**Background**

A hire firm rents out ultra-high-pressure pumps to shipyards and tank owners. Its customers still strip rust and paint by hand lance from scaffolding. The firm wants a remote-controlled crawler that climbs the steel wall and cleans it with water jets. It needs 60 a year for its depots. The maker is a milling and turning shop.

**Goals**

- Clean 30 m² an hour at a working speed of 2 m/min.
- Travel at 9 m/min or more, straight up, with full load.
- Carry 100 kg of hanging hose on vertical steel in any heading, on flat plate and on curves down to 30 m radius, across weld beads 3 mm high.
- Send spent water and paint up the vacuum hose, not into the dock.
- Stay in place if power or radio fails, and stop the jets if the cleaning head lifts off.
- Let a yard fitter change a drive motor with hand tools, without draining lubricant.

**Constraints**

- Pump: 2,800 bar, 45 L/min. The hose ends in an M26 x 1.5 gland for 9/16 inch coned tube.
- Vacuum unit: 500 m³/h at 20 kPa below atmosphere. The hose cuff fits a 66 mm spigot.
- Supply: 48 V in two feeds with 25 A breakers; 1,500 W of drive power in all.
- Size over everything that sticks out: 1,050 x 600 x 420 mm, to pass end-on through 600 mm square tank openings.
- Mass without hoses: 90 kg, the limit of the yard davits.
- Protection: IP55, in spray, salt and grit.
- Works cost: 18,000 euros each. No single tool may cost more than 6,000 euros.
- The maker's lathe swings 300 mm.

---

## What the wall asks for

I design for 80 kg of crawler and 100 kg of hose. On a vertical wall that is 180 × 9.81 = 1,766 N along the steel. Three more figures matter:

- **Jets.** 42 L/min at 2,800 bar leaves at about 748 m/s, so the jets push the head off the wall with 0.7 kg/s × 748 m/s, or about 520 N.
- **Pitching.** The hose pulls 130 mm above the steel: 981 N × 0.13 m = 128 N m. The crawler's own weight adds about as much, some 255 N m in all.
- **Cleaning width.** 30 m²/h at 2 m/min needs 250 mm of new strip. I take 330 mm, which leaves 80 mm for overlap.

## Staying on the steel

| Option | At the brief's limits | Result |
|---|---|---|
| Suction from the vacuum unit | At friction 0.3 it needs 5,890 N; at 20 kPa that is a disc of 612 mm | Longer than 600 mm, and falls if the vacuum fails |
| Permanent magnets in a gap | No power needed; the tyres carry the grip | Chosen |

Each leg ends in a magnet foot: twelve neodymium blocks, 45 mm high, in a row that turns its field toward the steel, 11 mm away. I estimate 4.2 kN a side, still to be tested. The foot's underside is 9.5 mm up. With the tyres flattened by 1.5 mm and the crawler leaning back by 2 degrees, some 5 mm is left at its rear edge, so it passes the 3 mm welds.

## Wheels on one line, casters in front

Two driven axles are the obvious layout. With 256 mm tyres inside 600 mm they stand 344 mm apart at most. Turning then scrubs the tyres sideways: 8,400 N × 0.5 × 0.172 m = 722 N m. With the sides 732 mm apart, that costs 126 N m a side on top of the climb's 113, more than the 200 N m my drive is rated for.

So all four tyres share one axle line, which crosses the jets' spin axis. Two casters carry the front. The 476 mm head ring passes between the inner tyres with 16.5 mm a side.

With the casters uphill, the crawler wants to pitch back. The magnets' centre would have to move 255 / 8,400 = 30 mm to hold it, and the row already fills the foot. A sprung roller behind each leg does it instead. Its spring gives 11 mm × 157 N/mm = 1,727 N at 50 mm from the pivot, which is 654 N at the roller, 132 mm out. Two rollers, 251 mm behind the axle, hold 330 N m. They clear the level steel by 9 mm, so the crawler leans by about 2 degrees before they bear.

## Getting torque into a narrow leg

The leg is 88 mm wide inside and the motor is 135 mm long, so it can't lie on the axle line. It lies above the wheel arch and drives down through a right-angle 7:1 gearbox and a 30:1 worm stage.

| Per side | Value |
|---|---|
| Needed to climb | 1,766 N × 0.128 m / 2 = 113 N m; about 150 with skirt and tyre drag |
| Motor gives | 2.39 N m × 210 × 0.94 × 0.6 = 283 N m |
| Worm wheel bears | 210 N m; drive rated at 200. The motor can exceed both, so the driver's current limit has to be worked out before release |
| Speed | 2,870 / 210 = 13.7 rpm, or 11 m/min |
| Brake | 3.2 N m × 210 = 672 N m before losses |

At 200 N m the wheel pushes the worm along its axis with 200 / 0.04725 = 4.2 kN. A double-row bearing takes this both ways, and a needle bearing lets the lower end float. The worm set is bought: cutting our own gears for 120 stages a year doesn't fit the cost aim.

## A head that spins itself and floats

A motor for the jet bar would need its own seals in the spray. I drill the nozzle seats 3 degrees aslant instead, so 520 N × sin 3° × 0.158 m gives 4.3 N m. An eddy-current governor in the bought rotary union holds 500 rpm. The nozzle tips stand 18 mm off the steel.

Round the jets, a ring slides on six posts, 10 mm up and 12 mm down. Springs press it on with 6 × 33 N, or about 200 N. It can tilt nearly 3 degrees (22 mm over some 440 mm), so it follows the crawler's lean. A soft lip seals on the steel, and acetal skids carry the ring. A 22 mm air bleed and two relief valves pass about 530 m³/h at 20 kPa, so the vacuum unit shouldn't suck the skirt fast.

## Plates instead of a casting

A cast body spends tool money on patterns and still needs every seat milled. A welded one warps round the gear seats. I screw 10 mm walls between two 8 mm face plates. The plates and covers come to about 17 kg in aluminium; in steel they would add some 30 kg and break the mass limit.

| Pieces | Material | Process and what it asks |
|---|---|---|
| Face plates, walls, head plate, magnet foot blocks, roller brackets and arms, lugs | 6061-T6 | Milled; corner radii for the cutter, threads in the edges |
| Notch plate, covers, shroud | 5052-H32 | Laser-cut; the notch plate bent, the shroud rolled and welded |
| Gear cases, wheels | 6061-T6 | Milled from both sides |
| Bearing caps, worm covers | 6061-T6 | Turned; spigot and seal seat in one chucking |
| Floating ring | 6061-T6 | Milled, as 476 mm is beyond the lathe |
| Axles | 420 stainless | Turned, hardened, ground |
| Tyres | Natural rubber | Moulded onto the wheels |
| Skirt, lip | EPDM | Moulded |
| Rotor hub, nozzle blocks | 17-4PH | Milled, aged, proved at 4,200 bar |
| Vacuum elbow | 304 | Investment cast, foot milled |
| Caster brackets | 304 | Sawn from angle, milled |
| Post bushes, skids | Acetal | Turned; milled |

Bought: motors, gearboxes, worm sets, drivers, bearings, seals, magnets, union, high-pressure tubes, nozzles, casters, rollers, valves and the radio.

## Wires, stops and hoses

Each 48 V feed has its own socket, contactor and driver. Three stops lie in series with the contactor coils, brakes and pump line, and none needs firmware: the operator's wired stop, the radio's safety relay and a button on the back. A vacuum switch sits in the pump line, so the jets stop when the head lifts. The socket leads lie in loops, so the face plate comes away while still connected. No cable crosses a moving joint. The hose hangs on eye bolts, not on its fittings.

## Building it and opening it again

1. Build each leg on the bench: axle, walls, caps, worm, grease, gearbox, motor, wheels.
2. Stand the walls and drives on the back plate in sealant, wire and test, then close the face plate.
3. Raise the finished head under the bridge on four eye bolts.
4. Fit the rear rollers and casters. The magnet feet go on last, on a wooden bench.

For a motor change, the rear cover comes off first, as it hides three of the top plate's six screws; then the top plate lifts out. With the driver and four gearbox screws out, motor and gearbox swing aside and lift out. The worm stage has its own cover and keeps its grease.

## Check against the brief

| Target | Verdict |
|---|---|
| 30 m²/h | Width met: 0.33 × 2 × 60 = 39.6 m²/h without overlap. Stripping to be tested |
| 9 m/min | The drive's speed is met: 10.9 with the tyres flattened by 1.5 mm. Straight up with full load not met at a friction of 0.3, as the tyres slip: flat steel needs 0.31 |
| 100 kg on the wall, 30 m radius, 3 mm welds | Not met at the friction of 0.3 that I reckoned with for suction; the real friction is to be tested. I estimate a needed friction of 0.31 on flat steel and 0.36 at 30 m, but up to 0.5 while tyres stand on a 3 mm weld |
| Water up the hose, 500 m³/h vacuum unit | To be tested; the 530 m³/h of air is an estimate with little to spare |
| Stay put, stop the jets | Not met at a friction of 0.3: the brakes hold by calculation, but the tyres slip with the full hose, even off the welds. The real friction and the switch at 10 kPa are to be tested |
| Motor change | Met as drawn: only screws and plugs come undone, besides the top plate's sealant, which is cut and renewed; the worm stage stays shut with its grease |
| Pump and hose connections | Met: M26 x 1.5 inlet, 66 mm spigot. The jets take 42 of 45 L/min if their flow coefficient is 0.7; to be measured, and smaller nozzles fitted if they take more |
| 48 V, 1,500 W | Met: two 750 W motors. Each feed carries 19 A, the right one about 2 A more for the 24 V converter, against 25 A |
| Size | Met: 955 x 528 x 376 mm with the casters swung outward, 520 long with them trailing inward; the limit is 1,050 x 600 x 420, and end-on 528 x 376 passes the 600 mm opening |
| 90 kg | Design mass 80 kg, but I estimate that the pieces may add up to 88, before the bigger magnets below; to be weighed. At 88 kg the wall load is 188 × 9.81 = 1,844 N and the friction needed 4% higher; the drive then needs about 155 of its 200 N m, and the rollers 268 of their 330 |
| IP55 | To be tested |
| 300 mm lathe | Met: the largest turned piece, the bearing cap, is 132 mm across |
| 18,000 euros, tool limit | Not costed. Served by plates instead of a cast body, bought gears and pieces shared by both sides. Before release I need prices for all pieces, and for the tools for tyres, skirt, lip and elbow |

The weak spot is grip on welds in the wet. Welds of 6 mm could ask for a friction of 0.8 and would touch the leaning feet, so they must be crossed with the casters downhill and less hose. Curves tighter than 6 m are out of reach even without hose, so slim towers are not for this crawler. Bigger magnets are needed, at the price of mass: to hold at a friction of 0.3 on a 3 mm weld, with the crawler at its limit of 90 kg, the tyres must be pressed on 0.5 × 190 / 180 / 0.3 = 1.8 times as hard. The feet have to grow for that, and whether the crawler then stays within 90 kg has to be worked out.

If the tyres slip, crawler and hose fall on whoever stands below. A fall arrester anchored above the work must hold both, up to 190 kg, by the sling eye on the head plate; the eye and the bolts that carry the head have to be worked out for the jerk.

Still open, and not yet in the model that follows:

- Catching a fall: holds up release.
- The feet's pull, with the mass it adds: holds up release.
- The drivers' current limit, to spare the worm wheels: holds up release.
- Prices of pieces and tools: hold up release.

design.py (build123d, millimetres) builds the pieces and their assembly, and ends with product, the parts list, where each made piece names the folder of its shop programs. Its other words: bodies: what moves as one, the first standing still; joins: how the copies of a body hold; joints: a tree, each at 0 in the pose drawn; holds_by: the pair that keeps a setting, or hand, or load; stops: copies that meet at the end of a range; couples: gears, screws, belts and cables; rolls: how it runs on the floor; springs: their two ends; cables: drawn only; order: each copy with the way it comes from, and how far; show: about six seconds of the product at work; along: threaded on before the wire is fixed; carries: the load of its use; yearly: how many are made in a year; spec: the ratings, loads, sizes and flows of such a product; drives: what moves each axis; tools: tool points with their payload; unit: two parts of one bought reducer or screw. Part 1 of 4:

FILE: design.py
"""Magnetic wall crawler for ultra-high-pressure water jetting: two worm-driven wheel pairs, a floating vacuum shroud and a self-spinning jet bar."""

from math import atan, cos, degrees, dist, hypot, pi, radians, sin, sqrt, tan

from build123d import *


SIDES = (-1, 1)                                    # left, right
PITCH = {3: 0.5, 4: 0.7, 5: 0.8, 6: 1, 8: 1.25, 10: 1.5}    # ISO metric coarse
CLEAR = {3: 3.4, 4: 4.5, 5: 5.5, 6: 6.6, 8: 9}
HEAD = {3: 5.5, 4: 7, 5: 8.5, 6: 10, 8: 13, 10: 16}    # ISO 4762
POINT = 0.3                                        # length of a 118 degree drill's point, in diameters
SINK = {4: (7.5, 4.2), 5: (9.5, 5.2), 6: (11, 6.2), 8: (14, 8.5)}

# ---- Body: two face plates with a ring of walls between them
TOP, BODY_X, BODY_Y = 376, 420, 102
FACE_T, WALL = 8, 10
IN_Y = BODY_Y - FACE_T
SLOPE = 60
SIN, COS, TAN = sin(radians(SLOPE)), cos(radians(SLOPE)), tan(radians(SLOPE))
NOTCH_X, DECK, NOTCH_R, DECK_HOLE = 177, 200, 25, 105
BRIDGE_X, BRIDGE_Z = 148, 105
LEG_X, LEG_Z, LEG_R = 312, 66, 5
ARCH_Z, ARCH_R = 240, 12
ROOF_Z = 266                                       # underside of the wheel arch's roof
RIB_X, RIB_Z = 78, 135
DRIVE_X = (LEG_X + BODY_X) / 2
POCKET_R, FACE_POCKET, WALL_POCKET = 9, 4, 6       # lightening pockets
POCKET_Y, POCKET_RIM = 76, 3
LID_Y, LID_EDGE = IN_Y - 0.05, 0.5                 # each top plate lifts out between the face plates, as the lid of its drive
TOP_POCKET, SIDE_POCKET, SIDE_POCKET_Y = (192, 402), (200, 356), 48
EDGE_THREAD, DOWEL, DOWEL_IN = 10, 4, 7
SIDE_DOWELS, NOTCH_DOWEL = (115, 320), 30
DOWEL_HOLE, DOWEL_SLOT = DOWEL + 0.05, DOWEL + 1.5   # of two dowels far apart, one stands in a slot
SOCKET_Z, SOCKET_THREAD, SOCKET_SINK = 234, 22, (28, 3)
SIGNAL_AT, SIGNAL_THREAD = (-103, 166), 18
STOP_AT, STOP_THREAD, STOP_HOLE = (-172, 245), 22, 22.3    # IEC 60947 panel hole in the left service cover
AERIAL_AT = (-STOP_AT[0], STOP_AT[1])              # in the same hole of the right one
HANDLE_D, HANDLE_Z, HANDLE_Y, HANDLE_OUT, HANDLE_R, HANDLE_THREAD = 13, 326, 60, 42, 19, 12


def flank_x(z):
    """The notch's flank at this height."""
    return NOTCH_X - (TOP - z) / TAN


def haunch_x(z):
    """The bridge's sloping underside at this height."""
    return BRIDGE_X + (z - BRIDGE_Z) / TAN


BEND_X = flank_x(DECK) - NOTCH_R * tan(radians(SLOPE / 2))
FLANK_END = TOP - WALL / 2
FLANK_L = (FLANK_END - DECK - NOTCH_R * (1 - COS)) / SIN
HAUNCH_L = (ROOF_Z - DECK) / SIN
ROOF_X = haunch_x(ROOF_Z) - WALL / SIN
FLOOR_LAND = 2
FLOOR_TOE = BEND_X + (NOTCH_R + WALL + 0.05) / COS - (NOTCH_R + WALL - FLOOR_LAND) * TAN

# M4 cover screws of the right half, (x, z), by the wall that they go into
TOP_SCREWS = [(x, TOP - WALL / 2) for x in (188, 299, 409)]
SIDE_SCREWS = [(BODY_X - WALL / 2, 80 + 69 * k) for k in range(5)]
LEG_SCREWS = [(LEG_X + WALL / 2, z) for z in (80, 163, 267)]
ROOF_SCREWS = [(x, ROOF_Z + WALL / 2) for x in (245, 301)]
HAUNCH_SCREWS = [(haunch_x(z) - WALL / 2 / SIN, z) for z in (214, 258)]
FLANK_SCREWS = [(flank_x(z) + WALL / 2 / SIN, z) for z in (230, 360)]
FLOOR_SCREWS = [(x, DECK - WALL / 2) for x in (92, 181)]
RIB_SCREWS = [(RIB_X, z) for z in (146, 181)]
DECK_SCREW = (0, DECK - WALL / 2)
LUG_X, EYE_Z = 129, 130
BLOCK_W, BLOCK_Z, BLOCK_T, BLOCK_PITCH, BLOCK_SCREW_Z = 44, (120, 154), 14, 32, 147
BLOCK_SCREWS = [(LUG_X + s * BLOCK_PITCH / 2, BLOCK_SCREW_Z) for s in SIDES]
both = lambda points: [(s * x, z) for s in SIDES for x, z in points]
NOTCH_SCREWS = both(FLANK_SCREWS) + [DECK_SCREW]
COVER_SCREWS = both(TOP_SCREWS + SIDE_SCREWS + LEG_SCREWS + ROOF_SCREWS + HAUNCH_SCREWS + FLOOR_SCREWS + RIB_SCREWS + BLOCK_SCREWS) + NOTCH_SCREWS
SIDE_PINS = [(BODY_X - WALL / 2, z) for z in SIDE_DOWELS]
NOTCH_PINS = both([(NOTCH_DOWEL, DECK - WALL / 2)])
FACE_OUTLINE = [(flank_x(DECK), DECK, NOTCH_R), (NOTCH_X, TOP), (BODY_X, TOP), (BODY_X, LEG_Z, LEG_R), (LEG_X, LEG_Z, LEG_R),
                (LEG_X, ARCH_Z, ARCH_R), (haunch_x(ARCH_Z), ARCH_Z, ARCH_R), (BRIDGE_X, BRIDGE_Z)]
INSET = WALL + POCKET_RIM
FACE_WINDOW = [(flank_x(TOP - INSET) + INSET / SIN, TOP - INSET, POCKET_R), (BODY_X - INSET, TOP - INSET, POCKET_R), (BODY_X - INSET, ROOF_Z + INSET, POCKET_R),
               (flank_x(ROOF_Z + INSET) + INSET / SIN, ROOF_Z + INSET, POCKET_R)]

# ---- Service covers: on the far face, each over the windows of a pod and its bay
HATCH_T, HATCH_GASKET_T, HATCH_EDGE, HATCH_R = 3, 3, 1, 5
HATCH_Y = BODY_Y + HATCH_GASKET_T + HATCH_T
BAY_Z = (DECK + 6, ROOF_Z - 2)
BAY_WINDOW = [(flank_x(z) + INSET / SIN, z, POCKET_R) for z in BAY_Z] + [(haunch_x(z) - INSET / SIN, z, POCKET_R) for z in BAY_Z[::-1]]
POD_SILL = 222                                     # over the leg the window reaches down to the gearbox's flange, which swings through it
POD_WINDOW = FACE_WINDOW[:2] + [(x, z, POCKET_R) for x, z in ((BODY_X - INSET, POD_SILL), (LEG_X + INSET, POD_SILL), (LEG_X + INSET, ROOF_Z + INSET))] + FACE_WINDOW[3:]
HATCH_Z, HATCH_SILL = (BAY_Z[0] - INSET, ROOF_Z, TOP - HATCH_EDGE), POD_SILL - INSET
HATCH_OUTLINE = [(x, z, HATCH_R) for x, z in [(flank_x(z) + HATCH_EDGE / SIN, z) for z in HATCH_Z[::2]] + [(BODY_X - HATCH_EDGE, z) for z in (HATCH_Z[2], HATCH_SILL)]
                 + [(LEG_X + HATCH_EDGE, z) for z in (HATCH_SILL, ROOF_Z)] + [(haunch_x(z) - HATCH_EDGE / SIN, z) for z in HATCH_Z[1::-1]]]
HATCH_RIM = 7                                      # from the body's edge to the cover's screws
HATCH_SCREWS = ([(x, TOP - HATCH_RIM) for x in (205, 270, 335, 395)] + [(BODY_X - HATCH_RIM, z) for z in (335, 260)] + [(x, POD_SILL - INSET / 2) for x in (398, 334)]
                + [(LEG_X + HATCH_RIM, 254)] + [(x, ROOF_Z + HATCH_RIM) for x in (280, 220)]
                + [(haunch_x(236) - HATCH_RIM / SIN, 236)] + [(x, DECK) for x in (168, 105)] + [(flank_x(z) + HATCH_RIM / SIN, z) for z in (255, 315)])

# ---- Wheels
TYRE_D, TYRE_W, TYRE_EDGE, TRACK = 256, 50, 2, 955
AXLE_Z = TYRE_D / 2
WHEEL_U = TRACK / 2 - TYRE_W / 2 - DRIVE_X         # from the middle of a leg to the middle of a tyre
CHEVRONS, CHEVRON_RISE, GROOVE_TOP, GROOVE_FOOT, GROOVE_DEEP = 34, 20, 3.2, 1.2, 2.5
RIM_D, RIM_T, HUB_D, HUB_W, HUB_EDGE, HUB_BORE, SLEEVE_L = 232, 4, 64, 38, 1.5, 44, 25
SPOKES, SPOKE_W, SPOKE_T, SPOKE_R = 6, 14, 16, 8.5
RIM_RIB, WHEEL_BLEND = 7, 5                        # the spokes run into a rib round rim and hub, blended on both sides

# ---- Worm stage, 30 : 1, in each leg: a bought set of 63 centres
# Its throated wheel bears 200 N m at 375 MPa on the flanks, and a loaded climb at 290 MPa
MODULE, TEETH, WORM_D, PRESSURE, BACKLASH = 3.15, 30, 31.5, 20, 0.4
WORM_LEAD, GEAR_D = pi * MODULE, TEETH * MODULE
WORM_Y = (GEAR_D + WORM_D) / 2
WORM_TIP_D, WORM_ROOT_D = WORM_D + 2 * MODULE, WORM_D - 2.4 * MODULE
WORM_HALF, WORM_NECK, WORM_NECK_D, WORM_SEAT, WORM_COLLAR_D = 22, 39, 23, 43.4, 26
WORM_BEARING, WORM_NUT = (20, 47, 20.6), (20, 32, 6)                   # 3204-2RS takes the thrust both ways; it stands above the grease, so it is sealed and has its own; KM4
NEEDLES, NEEDLES_AT = (18, 24, 16), -57                                # HK1816, in which the lower end floats
WORM_END = WORM_SEAT + WORM_BEARING[2]
WORM_SEAL, WORM_SHIM, WORM_LAND = (18, 30, 7), (37, 47, 0.5), 72       # DIN 3760, DIN 988; the seal's ground land begins above the nut's thread
WORM_STEP, WORM_TOP, WORM_STUB, WORM_KEY = 91, 119, 14, (5, 5, 20, 3)  # DIN 6885 key: width, height, length, depth in the shaft
WORM_KEY_Z = (WORM_STEP + WORM_TOP) / 2
GEAR_OUT_D, GEAR_RIM_D, GEAR_WEB = 104, 76, 14
GEAR_W, GEAR_HUB_D, GEAR_HALF, GEAR_BORE, GEAR_KEY, GEAR_KEYWAY = 26, 52, 22, 34, (10, 8, 36, 5), 20.3
AXLE_BEARING, AXLE_SEAL, AXLE_SHIM = (30, 62, 16), (30, 47, 7), (50, 62, 0.5)    # 6206, DIN 3760, DIN 988
AXLE_SEAT, AXLE_COLLAR_D, AXLE_END_D = 30, 38, 28
AXLE_STEP = WHEEL_U - HUB_W / 2
AXLE_HALF = AXLE_STEP + SLEEVE_L
K6, H7, R6, H8 = 0.01, 0.02, 0.04, 0.03            # over size in bearings; over size round rings that slide in, under size round pressed ones; under size where parts slide on
CASE_U = (BODY_X - LEG_X) / 2 - WALL
CASE_TOP, CASE_FLOOR, CASE_FRONT, CASE_CORNER, CASE_Y, CASE_BORE = 206, 76, -60, 20, IN_Y - 0.1, 108
CASE_OUTLINE = [(-CASE_Y, LEG_Z), (CASE_Y, LEG_Z), (CASE_Y, CASE_TOP), (CASE_FRONT + CASE_CORNER, CASE_TOP), (CASE_FRONT, CASE_TOP - CASE_CORNER),
                (CASE_FRONT, CASE_FLOOR, 11), (-CASE_Y, CASE_FLOOR)]
CASE_WORM_ROOM = (42, NEEDLES_AT + NEEDLES[2] + 1)                     # across, down to
CASE_POCKET, CASE_POCKET_DEEP = [(59, -54, POCKET_R), (87, -54, POCKET_R), (87, 58, POCKET_R), (59, 58, POCKET_R)], 16
CAP_D, CAP_T, CAP_PCD, CAP_LIP, CAP_THREAD, CAP_BOSS, CAP_PLAY = 132, 5, 120, 3, 12, (74, 5), 0.1
CAP_U = CASE_U + WALL
CAP_IN = AXLE_SEAT - CAP_U
CAP_GROOVE = (-16, 2.8, 104.8)                     # for an O-ring 104 x 2: place, width, root
CAP_SCREWS = [(CAP_PCD / 2 * cos(radians(a)), CAP_PCD / 2 * sin(radians(a))) for a in range(45, 360, 90)]
CAP_JACKS = [(s * CAP_PCD / 2, 0) for s in SIDES]  # M5, to push the cap off
CAP_PORT, CAP_PORT_R = (10, 1), 44                 # M10 x 1. The outer cap has the drain and the level plug, the inner one the breather and the filler
CAP_PORTS = [(0, -CAP_PORT_R), (-CAP_PORT_R, 0)]
WALL_BORE = CASE_BORE + 0.2
WALL_LEAD, WALL_LEAD_CONE = 0.8, 60                # on the outside of each wall, where the cap's O-ring enters: a side, and the cone's angle
# A cover closes the worm's bore with an O-ring and a lip seal, clamps the 3204 through a shim that is picked for 0.05 of nip, and seats the gearbox
WORM_COVER_D, WORM_COVER_W, WORM_COVER_T, WORM_COVER_ROOM, WORM_COVER_LIP = 86, 60, 18, 38, 6
WORM_COVER_GROOVE = (-7, 2.8, 43.8)                # for an O-ring 43 x 2: place, width, root
WORM_COVER_SCREWS = [(a * 34, b * 10) for a in SIDES for b in SIDES]
BOX_Z = CASE_TOP + WORM_COVER_T

# ---- Motor, 80 frame, and right-angle planetary gearbox, size 60, 7 : 1, in each pod
PLANET_RATIO = 7
FLANGE, FLANGE_PCD, FLANGE_T = 80, 90, 10
FLANGE_SCREWS = [(FLANGE_PCD / 2 * cos(radians(a)), FLANGE_PCD / 2 * sin(radians(a))) for a in range(45, 360, 90)]
BOX_PILOT, BOX_HEAD, BOX_BARREL, BOX_NECK, BOX_PCD, BOX_INPUT, BOX_THREAD, BOX_SHOULDER = (50, 4), 56, 60, 40, 70, 55, 12, 25
BOX_SCREWS = [(BOX_PCD / 2 * cos(radians(a)), BOX_PCD / 2 * sin(radians(a))) for a in range(45, 360, 90)]
MOTOR_Z, MOTOR_L, MOTOR_CAP, MOTOR_PILOT, MOTOR_SHAFT, MOTOR_FLANGE_T = 321, 135, (60, 20), (70, 3), (19, 35), 8
MOTOR_PLUGS, MOTOR_PLUG_H = (28, 66, 102), 12      # power, brake, encoder
MOTOR_CORE = (42, 22, 70)                          # the magnet rotor: across, from, to
MOTOR_X = DRIVE_X - BOX_INPUT

# ---- Magnet feet
FOOT_Z, FOOT_NOSE, FOOT_EDGE = 9.5, 10, 3
FOOT_PLAY = 0.3                                    # the foot goes up between the flanges of the bearing caps
FOOT_W = BODY_X - LEG_X - 2 * FOOT_PLAY
FOOT_SCREW_U, FOOT_SCREW_Z = 26, 61
# Each foot holds a Halbach row along the travel: north, forward, south, backward, north. With the tyres flattened by 1.5 it pulls 4.2 kN, a little toward the casters.
# The full load needs a friction of 0.31 on flat steel and 0.36 on a radius of 30 m; the least radius is 6 m, for the bare crawler at 0.26
MAGNET_H, MAGNET_Y, MAGNET_Z, MAGNET_R = 45, -2, 11, 3
MIDDLE_MAGNET, SIDE_MAGNET, END_MAGNET = (50, 25), (42, 25), (50, 36)    # across, along
FOOT_RIB, FOOT_RIB_PLAY = 4, 0.5                                         # a rib ties the block's long walls together; it parts the middle pole, where no flux crosses
MIDDLE_ROW = (FOOT_RIB + MIDDLE_MAGNET[1]) / 2 + FOOT_RIB_PLAY
SIDE_ROW = MIDDLE_ROW + (MIDDLE_MAGNET[1] + SIDE_MAGNET[1]) / 2
END_ROW = SIDE_ROW + (SIDE_MAGNET[1] + END_MAGNET[1]) / 2
MAGNET_ROWS = {MIDDLE_MAGNET: [-MIDDLE_ROW, MIDDLE_ROW], SIDE_MAGNET: [-SIDE_ROW, SIDE_ROW], END_MAGNET: [-END_ROW, END_ROW]}
YOKE_Z = MAGNET_Z + MAGNET_H
YOKE = (2 * MIDDLE_MAGNET[0], 182, LEG_Z - YOKE_Z)
FOOT_ROOM, FOOT_ROOM_R = (YOKE[0] + 1, YOKE[1] + 0.2), 4.2
FOOT_CELLS = [sorted((MAGNET_Y + s * FOOT_RIB / 2, s * FOOT_ROOM[1] / 2)) for s in SIDES]
FOOT_RIB_TOP = YOKE_Z - FOOT_RIB_PLAY
SOLE_T, SOLE_PLAY, WELL_D = 1, 0.2, 14                                   # the magnets are potted in epoxy behind a stainless sole
YOKE_SCREWS, YOKE_THREAD = [(0, MAGNET_Y + s * SIDE_ROW) for s in SIDES], 12   # their heads lie in wells between the side magnets

# ---- Tail rollers, behind each leg
# With the casters uphill, weight and hose pitch the crawler back with 255 N m. It then runs on these rollers, tilted by 1.8 degrees, which the skirt follows.
# Each is held down on its stop with 650 N, 330 N m in all, and gives way to a higher weld or a hollow. The stop screw sets its clearance.
ROLLER_D, ROLLER_W, ROLLER_STUD, ROLLER_CLEAR = 62, 24, (12, 18), 9
TAIL_PIVOT, TAIL_REACH, TAIL_LEVER, TAIL_SWING = (17, 45), 132, 50, 4    # out from the back plate and up; from the pivot to roller and spring; degrees
TAIL_W, TAIL_BASE, TAIL_BOSS, TAIL_TOP, TAIL_SHELF, TAIL_FILLET, TAIL_SLOT_Z = 40, 13, 14, 150, 18, 8.5, 68
TAIL_ARM_T, TAIL_ARM_H, TAIL_HORN, TAIL_PLAY = 20, 24, 31, 0.4
TAIL_PIN, TAIL_BUSH, TAIL_ROD, TAIL_WASHER = 10, 12, (10, 90), (10.5, 20, 2)
TAIL_PIN_SEAT = TAIL_PIN - 0.02                    # reamed under size, so that both cheeks grip the m6 pin
TAIL_ROD_SLOT, TAIL_ROD_SHIFT = (20, 11), 2.5      # the screw passes the slot and finds its thread with the arm 18 degrees down, where the spring is slack
TAIL_SPRING, TAIL_SPRING_FREE, TAIL_SPRING_RATE = (12.5, 25, 40), 51, 157   # ISO 10243, heavy: bore, outside, fitted length; N/mm
TAIL_SPRING_Y, TAIL_SPRING_Z = TAIL_PIVOT[0] + TAIL_LEVER, TAIL_PIVOT[1] + TAIL_ARM_H / 2
TAIL_SHELF_Z = TAIL_SPRING_Z + TAIL_SPRING[2]
TAIL_SCREWS = [(s * 13, z) for z in (83, 140) for s in SIDES]
ROLLER_AT = (TAIL_PIVOT[0] + TAIL_REACH, ROLLER_D / 2 + ROLLER_CLEAR)

# ---- Casters. One alone on a weld carries up to 1900 N
CASTER_Y, CASTER_D, CASTER_W, CASTER_TRAIL = -178, 75, 34, 30
FORK_D, FORK_T, FORK_TOP, STEM_D, STEM_PITCH, STEM_TOP = 54, 3, 100, 16, 1.5, 141
CASTER_NUT, CASTER_NUT_HOLES = (STEM_D, 32, 7), (4, 6)                  # DIN 1816: bore, outside, height; across, deep
BRACKET_W, BRACKET_T, BRACKET_Z, BRACKET_TOP, BRACKET_R, BRACKET_ROOT = 60, 12, 109, 173, 8, 3
BRACKET_SCREWS = [(s * 20, z) for z in (135, 165) for s in SIDES]

# ---- Blasting head
PLATE_Z, PLATE_T = 91, 8
PLATE_TOP = PLATE_Z + PLATE_T
LENGTH = 520
RING_D, RING_BORE, RING_Z, RING_T = 476, 362, 31, 20
RING_TOP = RING_Z + RING_T
TONGUE_Y, TONGUE_R, TONGUE_HOLE = LENGTH - RING_D / 2, 26, 22          # eye for the safety sling
PLATE_HALF = [(0, -229), (70, -218, 60), (168, -218, 48), (168, -122, 9), (208, -122, 18), (208, 122, 18), (168, 122, 9), (168, 218, 48),
              (TONGUE_R, 218, 20), (TONGUE_R, TONGUE_Y, TONGUE_R - 1)]
POSTS, POST_R = 6, 214
POST_AT = [(POST_R * sin(2 * pi * k / POSTS), -POST_R * cos(2 * pi * k / POSTS)) for k in range(POSTS)]
FLOAT = (-12, 10)                                  # the skirt's travel into a hollow and over a bulge
# The posts are fast in the head plate and the ring slides on them, so nothing rises toward the vacuum hose
POST_D, POST_STOP_D, POST_COLLAR, POST_FLATS, POST_STUD, POST_THREAD = 8, 11, (18, 2.5), 16, (6, 17), 10
POST_HOLE, POST_WELL, POST_WASHER = POST_STUD[0] + 0.1, 18, (5.3, 15, 1.2)    # the washer is the lower stop, in a well under the ring
BUSH_D, BUSH_BORE, BUSH_PRESS, BUSH_L, BUSH_FLANGE = 12.5, 9.5, 0.06, 6, (20, 5)   # its play lets the ring tilt until it meets both stops, at 2.8 degrees
POST_END = RING_TOP - BUSH_L + FLOAT[0]
SPRING_D, SPRING_WIRE, SPRING_COILS, SPRING_FREE = 16, 1.3, 6, 58
SPRING_Z = RING_TOP + BUSH_FLANGE[1]
SPRING_TOP = PLATE_Z - POST_COLLAR[1]
SPRING_L = SPRING_TOP - SPRING_Z
RING_POCKET, RING_POCKET_SPAN, RING_POCKET_DEEP = (202, 232), 23, 16   # between the posts, from below: radii, degrees
SHROUD_D, SHROUD_T, SHROUD_Z = 358, 3, 18
COLLAR_D, COLLAR_BORE, COLLAR_T = SHROUD_D - 2 * SHROUD_T - 0.2, 308, 5
COLLAR_SCREWS = [(164 * sin(radians(22.5 + 45 * k)), 164 * cos(radians(22.5 + 45 * k))) for k in range(8)]
SEAL_D, SEAL_BORE, SEAL_T = 372, SHROUD_D - 6, 10                      # soft sponge, squeezed 30%: it drags 60 N; overhead the springs press with 115 N more than the skirt weighs
# The skirt is a splash curtain. Behind it a soft lip flares outward, so that the vacuum presses it onto the steel; six clamps back the lip, and their skids carry the ring.
# The lip is drawn as moulded: the springs bend it by 5, until the skids touch, which is more than the 4.4 by which a radius of 6 m falls away
SKIRT_D, SKIRT_T, SKIRT_Z, SKIRT_HEM, SKIRT_FLANGE, SKIRT_BORE = 468, 3, 6, 2, 4, 366
CLAMP_D, CLAMP_BORE, CLAMP_T, CLAMP_THREAD, CLAMP_R, CLAMP_SPAN = 402, 368, 12, 14, 192.5, 59.5   # the span in degrees
SKID_H, SKID_SPAN, SKID_RAMP = 8, 14, 4                                # the ramps climb a weld
LIP_FLANGE, LIP_WALL, LIP_T, LIP_REACH, LIP_TOE = 2, 4, 2.5, 21, (6, 2.5)   # the toe is turned up
CLAMP_TOP = RING_Z - SKIRT_FLANGE - LIP_FLANGE
CLAMP_Z = CLAMP_TOP - CLAMP_T
CLAMP_SCREWS = [(CLAMP_R * sin(radians(15 + 30 * k)), CLAMP_R * cos(radians(15 + 30 * k))) for k in range(12)]
LUG_W, LUG_T, LUG_TOP, LUG_FOOT, LUG_ROOT = 45, 6, 156, (40, 10), 2
LUG_SCREWS = [(s * 14, 25) for s in SIDES]
ELBOW_Y, ELBOW_Z, ELBOW_BALL, ELBOW_NECK, ELBOW_BORE = -144, 153, 80, 60, 45
SPIGOT_D, SPIGOT_L = 66, 54
ELBOW_FOOT, ELBOW_FOOT_R, GASKET_T = (98, 74, 9), 8, 1
ELBOW_SCREWS = [(a * 40, b * 22) for a in SIDES for b in SIDES]
ELBOW_H = ELBOW_Z - PLATE_TOP - GASKET_T
UNION_D, UNION_SEAM, UNION_CAP, UNION_TOP, UNION_INLET = 66, 210, 220, 252, 38
UNION_FLANGE, UNION_PILOT = (96, 10), 44
UNION_SCREWS = [(41 * cos(radians(a)), 41 * sin(radians(a))) for a in range(0, 360, 60)]
SWITCH_AT, SWITCH_THREAD, SWITCH_H = (-110, 20), 10, 40                # vacuum switch
BLEED_AT, BLEED_D = (110, 12), 22                                      # lets in the air that carries the water off
# Two relief valves open at -15 kPa. With the bleed they pass 530 m3/h at -20 kPa, where lip and skids drag 350 N
RELIEF_AT, RELIEF_THREAD, RELIEF_BORE, RELIEF_BODY = [(115, -32), (115, 55)], (33.25, 2.309), 25, (41, 12, 66)   # G1; across flats, hexagon, height

# ---- Jet rotor
# Four jets pass 42 L/min at 2800 bar and push with 520 N. Their seats are drilled aslant, so they turn the bar with 4 N m, anticlockwise from above.
# All nine joints seal metal to metal on cones, and each has a weep hole. A flat tie bar under hub and blocks keeps the blocks square.
SWATH, NOZZLE_STEP, NOZZLE_TILT, NOZZLE_L, NOZZLE_THREAD = 330, 17, 3, 14, 8
ARM_Z, ARM_BELOW, WATERWAY, FINE, WEEP_D, WEEP_AT = 50, 18, 4, 1.5, 2, 1.2
ROTOR_HUB, ROTOR_HUB_Z = (72, 32), (ARM_Z - ARM_BELOW, 79)
SHAFT_D, SHAFT_FLATS = 22, 19                      # a spanner holds the shaft between hub and head plate while the hub is drawn up with 90 N m
SHAFT_THREAD, SHAFT_IN, SHAFT_SCREWED, SHAFT_TIP = 18, 20, 14, 6
ROTOR_HRC, PROOF_BAR = 34, 4200                    # hub and blocks yield at 860 MPa, and each is proved before it is fitted
CONE, SHAFT_SEAT, ARM_SEAT, NOZZLE_SEAT = 60, 10, 6.6, 5               # the cones' angle and the mouths of their seats
CONE_RUN = 1 / tan(radians(CONE / 2))
NOZZLE_IN = NOZZLE_THREAD + 3.5
NOZZLES_R = (SWATH / 2, SWATH / 2 - NOZZLE_STEP)
# The arms are 3/8 inch coned and threaded high-pressure tube for 4140 bar, with collars and M20 x 1.5 glands
ARM_L, ARM_D, ARM_BORE, ARM_TIP, ARM_PITCH, ARM_THREAD = 120, 9.5, 3.2, 5.6, 1.058, 19
PORT_D, PORT_DEEP, GLAND_SCREWED, GLAND_OUT, GLAND_HEX = 20, 17, 11, 2, (22, 10)
ARM_COLLAR = (ARM_D, 12.7, 13)                     # bore, outside, length; it ends level with the port's mouth
ARM_HALF = ARM_L / 2
PORT_TO_PORT = ARM_L - 2 * PORT_DEEP - (ARM_SEAT - ARM_TIP) * CONE_RUN
ARM_MIDDLE = (ROTOR_HUB[0] + PORT_TO_PORT) / 2
NOZZLE_BLOCK = (ARM_MIDDLE + PORT_TO_PORT / 2, 172, ROTOR_HUB[1], 15, ARM_BELOW)   # from, to, wide, above and below the arm
ARM_CONE = ARM_HALF - (ARM_D - ARM_TIP) / 2 * CONE_RUN
TIE_BAR, TIE_THREAD, TIE_SLOT = (280, 34, 4), 7.5, 9.5                 # in its slots each block may sit 2 further in or out, as the cones seat
HUB_SCREWS, NOZZLE_BLOCK_SCREWS = [(a * 12, b * 11) for a in SIDES for b in SIDES], [(130, b * 11) for b in SIDES]
TIE_SCREWS = HUB_SCREWS + both(NOZZLE_BLOCK_SCREWS)

# ---- Electrics
DRIVER, DRIVER_AT, DRIVER_EARS = (140, 64, 32), (270, -38), (15, 38)
DRIVER_Z = ROOF_Z + WALL
DRIVER_SCREWS = [(a * DRIVER_EARS[0], b * DRIVER_EARS[1]) for a in SIDES for b in SIDES]
DRIVER_HOLES = sorted({(DRIVER_AT[0] + x, s * (DRIVER_AT[1] + y)) for x, y in DRIVER_SCREWS for s in SIDES})
CONTACTOR, CONTACTOR_Y, CONTACTOR_EARS = (40, 50), -18, 28
RESISTOR, RESISTOR_Y, RESISTOR_SCREWS = (50, 16, 16), 17.5, [(-20, -10.7), (20, 10.7)]
EAR_T, EAR_THREAD = 3, 6.5
BOARD, BOARD_CORNER, BOARD_AT, BOARD_LIFT = (80, 130, 1.6), 2, (-150, 21), 8
BOARD_SCREWS = [(a * 35, b * 60) for a in SIDES for b in (-1, 0, 1)]
BOARD_PLUGS = {"trunk": (-2, -12), "pump": (28, -36), "vacuum": (-30, -36), "coil": (-30, -14), "driver": (-28, 14), "stop": (-4, 22)}
PLUG_H = 6.5
PUMP_BOOT = (28, 14)                               # the pump socket's back lies in the open, so its lead is moulded on: body, bend relief
TRUNK_AT, PUMP_GLAND, VACUUM_GLAND = (152, -66), (-122, -66), (-180, -66)
UNIT_X, UNIT_W, UNIT_EARS = 148, 62, 37
RECEIVER, JUNCTION, CONVERTER = (-32, 32, 20), (8, 22, 20), (60, 56, 24)   # place along y, length, height
UNIT_SCREWS = [(UNIT_X + s * UNIT_EARS, unit[0]) for unit in (RECEIVER, JUNCTION, CONVERTER) for s in SIDES]

# Half sections of the turned pieces: (radius, z) or (radius, z, chamfer)
CAP_SEAT = CAP_IN + AXLE_BEARING[2] + AXLE_SHIM[2]
CAP_SECTION = [(AXLE_SEAL[0] / 2 + 1, CAP_T), (CAP_D / 2, CAP_T, 1), (CAP_D / 2, 0, 0.5), ((CASE_BORE - CAP_PLAY) / 2, 0), ((CASE_BORE - CAP_PLAY) / 2, CAP_IN + CAP_BOSS[1], 1),
               (CAP_BOSS[0] / 2, CAP_IN + CAP_BOSS[1]), (CAP_BOSS[0] / 2, CAP_IN, 0.5),
               ((AXLE_BEARING[1] + H7) / 2, CAP_IN, 1), ((AXLE_BEARING[1] + H7) / 2, CAP_SEAT), (AXLE_SEAL[1] / 2, CAP_SEAT, 1),
               (AXLE_SEAL[1] / 2, CAP_T - CAP_LIP), (AXLE_SEAL[0] / 2 + 1, CAP_T - CAP_LIP)]
AXLE_END = [((AXLE_BEARING[0] + K6) / 2, AXLE_SEAT + AXLE_BEARING[2]), ((AXLE_BEARING[0] - H8) / 2, AXLE_SEAT + AXLE_BEARING[2] + 1),
            ((AXLE_BEARING[0] - H8) / 2, AXLE_STEP, 0.5), ((AXLE_END_D - H8) / 2, AXLE_STEP), ((AXLE_END_D - H8) / 2, AXLE_HALF, 1), (0, AXLE_HALF)]
AXLE_SECTION = [(r, -z, *c) for r, z, *c in AXLE_END[::-1]] + [
    ((AXLE_BEARING[0] + K6) / 2, -AXLE_SEAT), (AXLE_COLLAR_D / 2, -AXLE_SEAT, 0.5), (AXLE_COLLAR_D / 2, -GEAR_HALF), ((GEAR_BORE - H8) / 2, -GEAR_HALF),
    ((GEAR_BORE - H8) / 2, GEAR_HALF - 0.5, 0.5), ((AXLE_BEARING[0] + K6) / 2, GEAR_HALF - 0.5)] + AXLE_END
WORM_SECTION = [(0, NEEDLES_AT), ((NEEDLES[0] - H8) / 2, NEEDLES_AT, 1), ((NEEDLES[0] - H8) / 2, CASE_WORM_ROOM[1] + 1), (WORM_NECK_D / 2, -WORM_NECK + 2), (WORM_NECK_D / 2, -WORM_HALF),
                (WORM_TIP_D / 2, -WORM_HALF), (WORM_TIP_D / 2, WORM_HALF), (WORM_NECK_D / 2, WORM_HALF), (WORM_NECK_D / 2, WORM_NECK), (WORM_COLLAR_D / 2, WORM_NECK),
                (WORM_COLLAR_D / 2, WORM_SEAT, 0.5), ((WORM_BEARING[0] + K6) / 2, WORM_SEAT), ((WORM_BEARING[0] + K6) / 2, WORM_END - 1), (WORM_NUT[0] / 2, WORM_END - 1),
                (WORM_NUT[0] / 2, WORM_LAND, 0.7), (WORM_SEAL[0] / 2, WORM_LAND), (WORM_SEAL[0] / 2, WORM_STEP, 1), ((WORM_STUB - H8) / 2, WORM_STEP), ((WORM_STUB - H8) / 2, WORM_TOP, 1), (0, WORM_TOP)]
GEAR_HALF_SECTION = [(GEAR_OUT_D / 2, GEAR_W / 2), (GEAR_RIM_D / 2, GEAR_W / 2), (GEAR_RIM_D / 2 - 2, GEAR_WEB / 2), (GEAR_HUB_D / 2, GEAR_WEB / 2), (GEAR_HUB_D / 2, GEAR_HALF, 1), (GEAR_BORE / 2, GEAR_HALF, 0.5)]
GEAR_SECTION = [(r, -z, *c) for r, z, *c in GEAR_HALF_SECTION[::-1]] + GEAR_HALF_SECTION
# Only the turning ring of each ball bearing is pressed; the outer rings slide into their seats. The shims are picked from the measured stack for 0.1 of end float.
# The stage is filled with synthetic fluid grease, up to the level plug. The lip seals stand behind sealed bearings, and go in packed with grease.
AXLE_SPACER = (AXLE_COLLAR_D, AXLE_BEARING[0] + 0.2, AXLE_SEAT - GEAR_HALF)     # outside, bore, length
WORM_COVER_IN, WORM_COVER_FLOOR = AXLE_Z + WORM_END + WORM_SHIM[2] - CASE_TOP, WORM_COVER_T - BOX_PILOT[1] - 1
WORM_SEAL_Z = WORM_COVER_FLOOR - WORM_COVER_LIP - WORM_SEAL[2]
WORM_COVER_SECTION = [(WORM_SEAL[0] / 2 + 2, WORM_COVER_FLOOR), ((BOX_PILOT[0] + H8) / 2, WORM_COVER_FLOOR), ((BOX_PILOT[0] + H8) / 2, WORM_COVER_T, 0.5), (WORM_COVER_D / 2, WORM_COVER_T, 0.5),
                      (WORM_COVER_D / 2, 0, 0.5), ((WORM_BEARING[1] - H8) / 2, 0), ((WORM_BEARING[1] - H8) / 2, WORM_COVER_IN, 0.5), (WORM_COVER_ROOM / 2, WORM_COVER_IN, 0.5),
                      (WORM_COVER_ROOM / 2, WORM_SEAL_Z - 1.5), (WORM_SEAL[1] / 2, WORM_SEAL_Z - 1.5, 1), (WORM_SEAL[1] / 2, WORM_SEAL_Z + WORM_SEAL[2]), (WORM_SEAL[0] / 2 + 2, WORM_SEAL_Z + WORM_SEAL[2])]
BUSH_SECTION = [(BUSH_BORE / 2, BUSH_FLANGE[1]), (BUSH_FLANGE[0] / 2, BUSH_FLANGE[1]), (BUSH_FLANGE[0] / 2, 0), ((BUSH_D + BUSH_PRESS) / 2, 0),
                ((BUSH_D + BUSH_PRESS) / 2, 0.3 - BUSH_L, 0.3), (BUSH_BORE / 2, 0.3 - BUSH_L, 0.3)]
POST_FOOT, POST_STOP = POST_END - PLATE_Z, SPRING_Z + FLOAT[1] - PLATE_Z
POST_SECTION = [(0, POST_FOOT), (POST_D / 2, POST_FOOT, 0.4), (POST_D / 2, POST_STOP), (POST_STOP_D / 2, POST_STOP), (POST_STOP_D / 2, -POST_COLLAR[1]), (POST_COLLAR[0] / 2, -POST_COLLAR[1], 0.3),
                (POST_COLLAR[0] / 2, 0, 0.3), (POST_STUD[0] / 2, 0), (POST_STUD[0] / 2, POST_STUD[1], 0.7), (0, POST_STUD[1])]
ARM_END = [(ARM_D / 2, ARM_CONE), (ARM_TIP / 2, ARM_HALF), (ARM_BORE / 2, ARM_HALF)]
ARM_SECTION = [(r, -z) for r, z in ARM_END[::-1]] + ARM_END

# Where the walls of the right half lie: own x along the wall, y along the travel, z through it
SIDE_PLANE = Plane((BODY_X, 0, 0), (0, 0, 1), (-1, 0, 0))
LEG_PLANE = Plane((LEG_X + WALL, 0, 0), (0, 0, 1), (-1, 0, 0))
RIB_PLANE = Plane((RIB_X + WALL / 2, 0, 0), (0, 0, 1), (-1, 0, 0))
HAUNCH_PLANE = Plane((haunch_x(DECK), 0, DECK), (COS, 0, SIN), (-SIN, 0, COS))
TOP_PLANE, ROOF_PLANE, DECK_PLANE = (Plane.XY.offset(z) for z in (TOP - WALL, ROOF_Z, DECK - WALL))
FACES = [Plane((0, -IN_Y, 0), (1, 0, 0), (0, -1, 0)), Plane((0, IN_Y, 0), (-1, 0, 0), (0, 1, 0))]
LOW, HIGH = (Align.CENTER, Align.CENTER, Align.MIN), (Align.CENTER, Align.CENTER, Align.MAX)


# ---- Features that many pieces share
def outline(corners, plane=Plane.XY):
    """A sketch through corners (x, y) or (x, y, radius)."""
    with BuildSketch(plane) as sketch:
        points = [c[:2] for c in corners]
        area = sum(a[0] * b[1] - a[1] * b[0] for a, b in zip(points, points[1:] + points[:1]))
        Polygon(*(points if area > 0 else points[::-1]), align=None)
        for x, y, *radius in corners:
            if radius:
                fillet(sketch.vertices().sort_by_distance((x, y, 0))[0], radius[0])
    return sketch.sketch


def mirrored(half):
    """The whole of an outline that is symmetric about x = 0."""
    return half + [(-x, *rest) for x, *rest in half[::-1] if x]


def handed(corners, s):
    return [(s * x, *rest) for x, *rest in corners]


def chamfered(section):
    """The corners of a section with its chamfers cut."""
    points = []
    for before, (r, z, *size), after in zip(section[-1:] + section, section, section[1:] + section[:1]):
        toward = lambda p: (r + (p[0] - r) * size[0] / dist(p[:2], (r, z)), z + (p[1] - z) * size[0] / dist(p[:2], (r, z)))
        points += [toward(before), toward(after)] if size else [(r, z)]
    return points


def half_section(section):
    return outline(chamfered(section), Plane.XZ)


def sleeve_section(outside, bore, length, edge=0.5):
    return [(bore / 2, 0, edge), (outside / 2, 0, edge), (outside / 2, length, edge), (bore / 2, length, edge)]


def facing(at, way):
    """A place on a face whose outward normal is way."""
    return Plane(at, z_dir=way).location


def level(points, z, way=1):
    return [facing((x, y, z), (0, 0, way)) for x, y in points]


def on_edges(plane, points, half=IN_Y):
    """Places on both long edges of a wall, for points (x, z) of the face plates."""
    own = [plane.to_local_coords(Vector(x, 0, z)) for x, z in points]
    return [facing((p.X, s * half, p.Z), (0, s, 0)) for s in SIDES for p in own]


def holes(places, d, depth):
    with Locations(*places):
        Cylinder(d / 2, depth, align=HIGH, mode=Mode.SUBTRACT)


def tapped(places, size, depth):
    """Blind threads, with their core holes two pitches deeper."""
    holes(places, size - PITCH[size], depth + 2 * PITCH[size])
    holes(places, size, depth)


def counterbored(places, size, depth):
    holes(places, CLEAR[size], depth)
    holes(places, *SINK[size])


def lead_in(places, d, size=0.5, angle=90):
    with Locations(*places):
        Cone(d / 2 - size, d / 2 + size, 2 * size / tan(radians(angle / 2)), align=HIGH, mode=Mode.SUBTRACT)


def o_ring_groove(groove, outside):
    at, wide, root = groove
    revolve(half_section([(root / 2, at), (outside / 2, at), (outside / 2, at + wide), (root / 2, at + wide)]), Axis.Z, mode=Mode.SUBTRACT)


def disc(d, z0, z1, mode=Mode.ADD):
    with Locations((0, 0, z0)):
        Cylinder(d / 2, z1 - z0, align=LOW, mode=mode)


def block(x, y, z, mode=Mode.ADD):
    """A box between the limits x, y and z."""
    with Locations((sum(x) / 2, sum(y) / 2, sum(z) / 2)):
        Box(*(abs(b - a) for a, b in (x, y, z)), mode=mode)


def rounded(x, y, radius, z=0):
    return outline([(x[0], y[0], radius), (x[1], y[0], radius), (x[1], y[1], radius), (x[0], y[1], radius)], Plane.XY.offset(z))


def hexagon(flats, z):
    with BuildSketch(Plane.XY.offset(z)) as sketch:
        RegularPolygon(flats / 2, 6, major_radius=False)
    return sketch.sketch


def wall(section, half=IN_Y):
    """A wall of this section (x, z), as long as the body is deep inside."""
    extrude(outline(section, Plane.XZ), half, both=True)


def span(size):
    return (-size / 2, size / 2)


def flat(x0, x1):
    return [(x0, 0), (x1, 0), (x1, WALL), (x0, WALL)]


# ---- Body
def cover_plate(window, window_deep):
    """What both face plates have: z = 0 is the inside."""
    extrude(outline(mirrored(FACE_OUTLINE)), FACE_T)
    for s in SIDES:
        extrude(outline(handed(window, s)), window_deep, mode=Mode.SUBTRACT)
    counterbored(level(COVER_SCREWS, FACE_T), 4, FACE_T)
    holes(level(both([(LUG_X, EYE_Z)]), FACE_T), CLEAR[8], FACE_T)


def dowel_seats(rounds, slots, angle):
    holes(level(rounds, 0, -1), DOWEL_HOLE, FACE_T - 2)
    with BuildSketch() as sketch:
        with Locations(*slots):
            SlotOverall(DOWEL_SLOT, DOWEL_HOLE, rotation=angle)
    extrude(sketch.sketch, FACE_T - 2, mode=Mode.SUBTRACT)


def dowel_holes(places):
    holes(places, DOWEL, DOWEL_IN + 2)
    with Locations(*places), Locations((0, 0, -DOWEL_IN - 2)):
        Cone(0, DOWEL / 2, POINT * DOWEL, align=HIGH, mode=Mode.SUBTRACT)


def make_face_plate():
    with BuildPart() as part:
        cover_plate(FACE_WINDOW, FACE_POCKET)
        dowel_seats(handed(SIDE_PINS[1:], -1), SIDE_PINS[1:], 0)
        sockets = level(both([(DRIVE_X, SOCKET_Z)]), FACE_T)
        holes(sockets, SOCKET_THREAD, FACE_T)
        holes(sockets, *SOCKET_SINK)
        holes(level([SIGNAL_AT], FACE_T), SIGNAL_THREAD, FACE_T)
        holes(level(both([(DRIVE_X + u, z) for u, z in BRACKET_SCREWS]), FACE_T), 6, FACE_T)
    return part.part


def back_plate_threads():
    return (both(HATCH_SCREWS), 4), (both([(DRIVE_X + u, z) for u, z in TAIL_SCREWS]), 6)


def make_back_plate():
    with BuildPart() as part:
        cover_plate(POD_WINDOW, FACE_T)
        dowel_seats(both(SIDE_PINS[:1]) + NOTCH_PINS, both(SIDE_PINS[1:]), 90)
        for s in SIDES:
            extrude(outline(handed(BAY_WINDOW, s)), FACE_T, mode=Mode.SUBTRACT)
        for points, size in back_plate_threads():
            holes(level(points, FACE_T), size, FACE_T)
    return part.part


def make_service_cover():
    """The same plate on both sides, turned over."""
    with BuildPart() as part:
        extrude(outline(HATCH_OUTLINE), HATCH_T)
        holes(level(HATCH_SCREWS, HATCH_T), CLEAR[4], HATCH_T)
        holes(level([AERIAL_AT], HATCH_T), STOP_HOLE, HATCH_T)
    return part.part

def make_cover_gasket():
    with BuildPart() as part:
        extrude(outline(HATCH_OUTLINE), HATCH_GASKET_T)
        for window in (POD_WINDOW, BAY_WINDOW):
            extrude(outline(window), HATCH_GASKET_T, mode=Mode.SUBTRACT)
        holes(level(HATCH_SCREWS, HATCH_GASKET_T), CLEAR[4], HATCH_GASKET_T)
    return part.part


def leg_features(plane, screws, mouth):
    holes(mouth, WALL_BORE, WALL)
    lead_in(mouth, WALL_BORE, WALL_LEAD, WALL_LEAD_CONE)
    holes(level([(AXLE_Z + a, b) for a, b in CAP_SCREWS], WALL), CLEAR[6], WALL)
    tapped(on_edges(plane, screws), 4, EDGE_THREAD)


def make_side_wall():
    with BuildPart() as part:
        wall(flat(LEG_Z, TOP - WALL))
        leg_features(SIDE_PLANE, SIDE_SCREWS, level([(AXLE_Z, 0)], 0, -1))
        dowel_holes(on_edges(SIDE_PLANE, SIDE_PINS))
        extrude(rounded(SIDE_POCKET, span(2 * SIDE_POCKET_Y), POCKET_R, WALL), -WALL_POCKET, mode=Mode.SUBTRACT)
        holes(level([(HANDLE_Z, s * HANDLE_Y) for s in SIDES], WALL), CLEAR[6], WALL)
    return part.part


def make_leg_wall():
    with BuildPart() as part:
        wall(flat(LEG_Z, ROOF_Z + WALL))
        leg_features(LEG_PLANE, LEG_SCREWS, level([(AXLE_Z, 0)], WALL))
    return part.part


def make_top_plate():
    with BuildPart() as part:
        wall([(flank_x(FLANK_END) + WALL * SIN, 0), (BODY_X, 0), (BODY_X, WALL), (NOTCH_X, WALL), (flank_x(FLANK_END), WALL / 2)], LID_Y)
        for s in SIDES:
            extrude(outline([(s * LID_Y, 0), (s * LID_Y, LID_EDGE), (s * (LID_Y - LID_EDGE), 0)], Plane.YZ), BODY_X, dir=(1, 0, 0), mode=Mode.SUBTRACT)
        extrude(rounded(TOP_POCKET, span(2 * POCKET_Y), POCKET_R), WALL_POCKET, mode=Mode.SUBTRACT)
        tapped(on_edges(TOP_PLANE, TOP_SCREWS, LID_Y), 4, EDGE_THREAD)
    return part.part


def notch_section():
    x, z = flank_x(FLANK_END), FLANK_END - DECK + WALL
    under = [(x + WALL * SIN, z - WALL * COS), (flank_x(DECK) + WALL * tan(radians(SLOPE / 2)), 0, NOTCH_R + WALL)]
    return mirrored([(flank_x(DECK), WALL, NOTCH_R), (x, z), *under])


def make_notch_plate():
    with BuildPart() as part:
        wall(notch_section())
        holes(level([(0, 0)], WALL), DECK_HOLE, WALL)
        tapped(on_edges(DECK_PLANE, NOTCH_SCREWS), 4, EDGE_THREAD)
        dowel_holes(on_edges(DECK_PLANE, NOTCH_PINS))
    return part.part


def make_arch_roof():
    with BuildPart() as part:
        wall(flat(ROOF_X, LEG_X))
        tapped(level(DRIVER_HOLES, WALL), 4, EAR_THREAD)
        tapped(on_edges(ROOF_PLANE, ROOF_SCREWS), 4, EDGE_THREAD)
    return part.part


def make_haunch_plate():
    with BuildPart() as part:
        wall([(0, 0), (HAUNCH_L, 0), (HAUNCH_L - WALL / TAN, WALL), (-WALL / TAN, WALL)])
        tapped(on_edges(HAUNCH_PLANE, HAUNCH_SCREWS), 4, EDGE_THREAD)
    return part.part


def bay_floor(s):
    section = [(FLOOR_TOE, 0), (haunch_x(DECK - WALL), 0), (haunch_x(DECK), WALL), (FLOOR_TOE + (WALL - FLOOR_LAND) * TAN, WALL), (FLOOR_TOE, FLOOR_LAND)]
    wall([(s * x, z) for x, z in section])
    tapped(on_edges(DECK_PLANE, [(s * x, z) for x, z in FLOOR_SCREWS]), 4, EDGE_THREAD)
    holes(level([(s * TRUNK_AT[0], TRUNK_AT[1])], WALL), 16, WALL)


def make_left_bay_floor():
    with BuildPart() as part:
        bay_floor(-1)
        holes(level([PUMP_GLAND, VACUUM_GLAND], WALL), 12, WALL)
        tapped(level([(BOARD_AT[0] + x, BOARD_AT[1] + y) for x, y in BOARD_SCREWS], WALL), 3, EAR_THREAD)
    return part.part


def make_right_bay_floor():
    with BuildPart() as part:
        bay_floor(1)
        tapped(level(UNIT_SCREWS, WALL), 4, EAR_THREAD)
    return part.part


def make_bridge_rib():
    with BuildPart() as part:
        wall(flat(RIB_Z, DECK - WALL))
        tapped(on_edges(RIB_PLANE, RIB_SCREWS), 4, EDGE_THREAD)
    return part.part


def make_lug_block():
    with BuildPart() as part:
        block(span(BLOCK_W), BLOCK_Z, (-BLOCK_T, 0))
        holes(level([(0, EYE_Z)], 0), 8, BLOCK_T)
        holes(level([(s * BLOCK_PITCH / 2, BLOCK_SCREW_Z) for s in SIDES], 0), 4, BLOCK_T)
    return part.part


def make_handle():
    with BuildPart() as part:
        with BuildLine():
            FilletPolyline((0, -HANDLE_Y), (HANDLE_OUT, -HANDLE_Y), (HANDLE_OUT, HANDLE_Y), (0, HANDLE_Y), radius=HANDLE_R)
        with BuildSketch(Plane((0, -HANDLE_Y, 0), z_dir=(1, 0, 0))):
            Circle(HANDLE_D / 2)
        sweep()
        tapped([facing((0, s * HANDLE_Y, 0), (-1, 0, 0)) for s in SIDES], 6, HANDLE_THREAD)
    return part.part


# ---- Drive
def make_gear_case():
    """Origin on the axle, x along it."""
    top, under = CASE_TOP - AXLE_Z, LEG_Z - AXLE_Z
    with BuildPart() as part:
        extrude(outline([(y, z - AXLE_Z, *r) for y, z, *r in CASE_OUTLINE], Plane.YZ), CASE_U, both=True)
        for s in SIDES:
            mouth = [facing((s * CASE_U, 0, 0), (s, 0, 0))]
            holes(mouth, CASE_BORE, CASE_U)
            lead_in(mouth, CASE_BORE)
            tapped([facing((s * CASE_U, y, z), (s, 0, 0)) for y, z in CAP_SCREWS], 6, CAP_THREAD)
            extrude(outline(CASE_POCKET, Plane.YZ.offset(s * CASE_U)), -s * CASE_POCKET_DEEP, mode=Mode.SUBTRACT)
        worm = level([(0, WORM_Y)], top)
        for d, floor in ((WORM_BEARING[1] + H7, WORM_SEAT), CASE_WORM_ROOM, (NEEDLES[1] - R6, NEEDLES_AT), (NEEDLES[1] - 0.25, NEEDLES_AT - 1.5)):
            holes(worm, d, top - floor)
        lead_in(worm, WORM_BEARING[1] + H7, 1)
        tapped(level([(x, WORM_Y + y) for x, y in WORM_COVER_SCREWS], top), 5, BOX_THREAD + 2)
        tapped(level([(s * CONTACTOR_EARS, CONTACTOR_Y) for s in SIDES], top), 4, EAR_THREAD)
        tapped(level([(x, RESISTOR_Y + y) for x, y in RESISTOR_SCREWS], top), 3, EAR_THREAD)
        tapped(level(YOKE_SCREWS, under, -1), 8, YOKE_THREAD)
    return part.part


def make_bearing_cap():
    with BuildPart() as part:
        revolve(half_section(CAP_SECTION), Axis.Z)
        o_ring_groove(CAP_GROOVE, CASE_BORE)
        holes(level(CAP_PORTS, CAP_T), CAP_PORT[0], CAP_T - CAP_IN)
        holes(level(CAP_SCREWS, CAP_T), CLEAR[6], CAP_T)
        holes(level(CAP_JACKS, CAP_T), 5, CAP_T)
    return part.part


def key_seat(key, shaft, z):
    """A closed keyway toward +x."""
    wide, _, long, deep = key
    with BuildSketch(Plane((shaft / 2 - deep, 0, z), (0, 0, 1), (1, 0, 0))) as sketch:
        SlotOverall(long, wide)
    extrude(sketch.sketch, deep + 1, mode=Mode.SUBTRACT)


def make_axle():
    with BuildPart() as part:
        revolve(half_section(AXLE_SECTION), Axis.Z)
        key_seat(GEAR_KEY, GEAR_BORE, 0)
    return part.part


def make_axle_spacer():
    with BuildPart() as part:
        revolve(half_section(sleeve_section(*AXLE_SPACER)), Axis.Z)
    return part.part


def make_worm_cover():
    """z = 0 on top of the gear case."""
    with BuildPart() as part:
        revolve(half_section(WORM_COVER_SECTION), Axis.Z)
        o_ring_groove(WORM_COVER_GROOVE, WORM_BEARING[1])
        for s in SIDES:
            block(span(WORM_COVER_D), (s * WORM_COVER_W / 2, s * WORM_COVER_D), (0, WORM_COVER_T), Mode.SUBTRACT)
        counterbored(level(WORM_COVER_SCREWS, WORM_COVER_T), 5, WORM_COVER_T)
        tapped(level(BOX_SCREWS, WORM_COVER_T), 5, BOX_THREAD)
    return part.part


def wheel_windows():
    with BuildSketch() as sketch:
        Circle(RIM_D / 2 - RIM_T - RIM_RIB)
        Circle(HUB_D / 2 + RIM_RIB, mode=Mode.SUBTRACT)
        with PolarLocations(0, SPOKES):
            Rectangle(RIM_D, SPOKE_W, align=(Align.MIN, Align.CENTER), mode=Mode.SUBTRACT)
        fillet(sketch.vertices(), SPOKE_R)
    return sketch.sketch


def make_wheel():
    inside = RIM_D / 2 - RIM_T
    half = [(RIM_D / 2, TYRE_W / 2), (inside, TYRE_W / 2), (inside, SPOKE_T / 2), (HUB_D / 2, SPOKE_T / 2), (HUB_D / 2, HUB_W / 2, HUB_EDGE), (HUB_BORE / 2, HUB_W / 2, 0.5)]
    with BuildPart() as part:
        revolve(half_section([(r, -z, *c) for r, z, *c in half[::-1]] + half), Axis.Z)
        fillet(part.edges().filter_by(GeomType.CIRCLE).filter_by(lambda edge: abs(edge.arc_center.Z) < SPOKE_T), WHEEL_BLEND)
        extrude(wheel_windows(), SPOKE_T, both=True, mode=Mode.SUBTRACT)
    return part.part


def tread_groove():
    """One chevron at +x; its point leads toward +y."""
    def across(z):
        a = CHEVRON_RISE / AXLE_Z * (0.5 - abs(z) / (TYRE_W / 2))
        out, flare = 1, (GROOVE_TOP - GROOVE_FOOT) / 2 / GROOVE_DEEP
        corners = [(AXLE_Z - GROOVE_DEEP, -GROOVE_FOOT / 2), (AXLE_Z + out, -GROOVE_TOP / 2 - flare * out), (AXLE_Z + out, GROOVE_TOP / 2 + flare * out), (AXLE_Z - GROOVE_DEEP, GROOVE_FOOT / 2)]
        return outline([(r, t + a * AXLE_Z) for r, t in corners], Plane.XY.offset(z))
    with BuildPart() as part:
        loft([across(z) for z in (-TYRE_W / 2 - 1, 0, TYRE_W / 2 + 1)], ruled=True)
    return part.part


def make_tyre():
    groove = tread_groove()
    with BuildPart() as part:
        revolve(outline([(RIM_D / 2, -TYRE_W / 2), (AXLE_Z, -TYRE_W / 2, TYRE_EDGE), (AXLE_Z, TYRE_W / 2, TYRE_EDGE), (RIM_D / 2, TYRE_W / 2)], Plane.XZ), Axis.Z)
        with PolarLocations(0, CHEVRONS):
            add(groove, mode=Mode.SUBTRACT)
    return part.part


# ---- Magnet feet and casters
def foot_room(bottom, mode):
    """Two cells for the magnets, open to each other under the rib for the sole and over it for the yoke."""
    across, along = (span(size) for size in FOOT_ROOM)
    for y, low, high in ((along, bottom, MAGNET_Z), *[(cell, MAGNET_Z, FOOT_RIB_TOP) for cell in FOOT_CELLS], (along, FOOT_RIB_TOP, LEG_Z)):
        extrude(rounded(across, y, FOOT_ROOM_R, low), high - low, mode=mode)


def make_foot_block():
    nose = [(BODY_Y, LEG_Z), (BODY_Y, FOOT_Z + FOOT_NOSE), (BODY_Y - FOOT_NOSE, FOOT_Z)]
    with BuildPart() as part:
        extrude(outline(mirrored(nose), Plane.YZ), FOOT_W / 2, both=True)
        fillet(part.edges().filter_by(Axis.Y).group_by(Axis.Z)[-1], FOOT_EDGE)
        foot_room(FOOT_Z, Mode.SUBTRACT)
        counterbored([facing((a * FOOT_SCREW_U, b * BODY_Y, FOOT_SCREW_Z), (0, b, 0)) for a in SIDES for b in SIDES], 4, BODY_Y - FOOT_ROOM[1] / 2)
    return part.part


def make_foot_sole():
    with BuildPart() as part:
        extrude(rounded(span(FOOT_ROOM[0] - 2 * SOLE_PLAY), span(FOOT_ROOM[1] - 2 * SOLE_PLAY), FOOT_ROOM_R), SOLE_T)
        holes(level(YOKE_SCREWS, SOLE_T), WELL_D, SOLE_T)
    return part.part


def magnet_places(size):
    return [Pos(a * (YOKE[0] - size[0]) / 2, MAGNET_Y + y, MAGNET_Z) for y in MAGNET_ROWS[size] for a in SIDES]


def make_potting():
    """It fills what the magnets leave of the foot, and seals the gaps along the yoke."""
    rooms = {size: make_magnet(size, 0) for size in MAGNET_ROWS}
    with BuildPart() as part:
        foot_room(FOOT_Z + SOLE_T, Mode.ADD)
        block(span(YOKE[0]), span(2 * BODY_Y), (YOKE_Z, LEG_Z), Mode.SUBTRACT)
        for size, room in rooms.items():
            with Locations(*magnet_places(size)):
                add(room, mode=Mode.SUBTRACT)
        holes(level(YOKE_SCREWS, YOKE_Z), WELL_D, YOKE_Z)
    return part.part


def yoke_ends():
    return [facing((a * FOOT_SCREW_U, b * YOKE[1] / 2, FOOT_SCREW_Z - YOKE_Z), (0, b, 0)) for a in SIDES for b in SIDES]
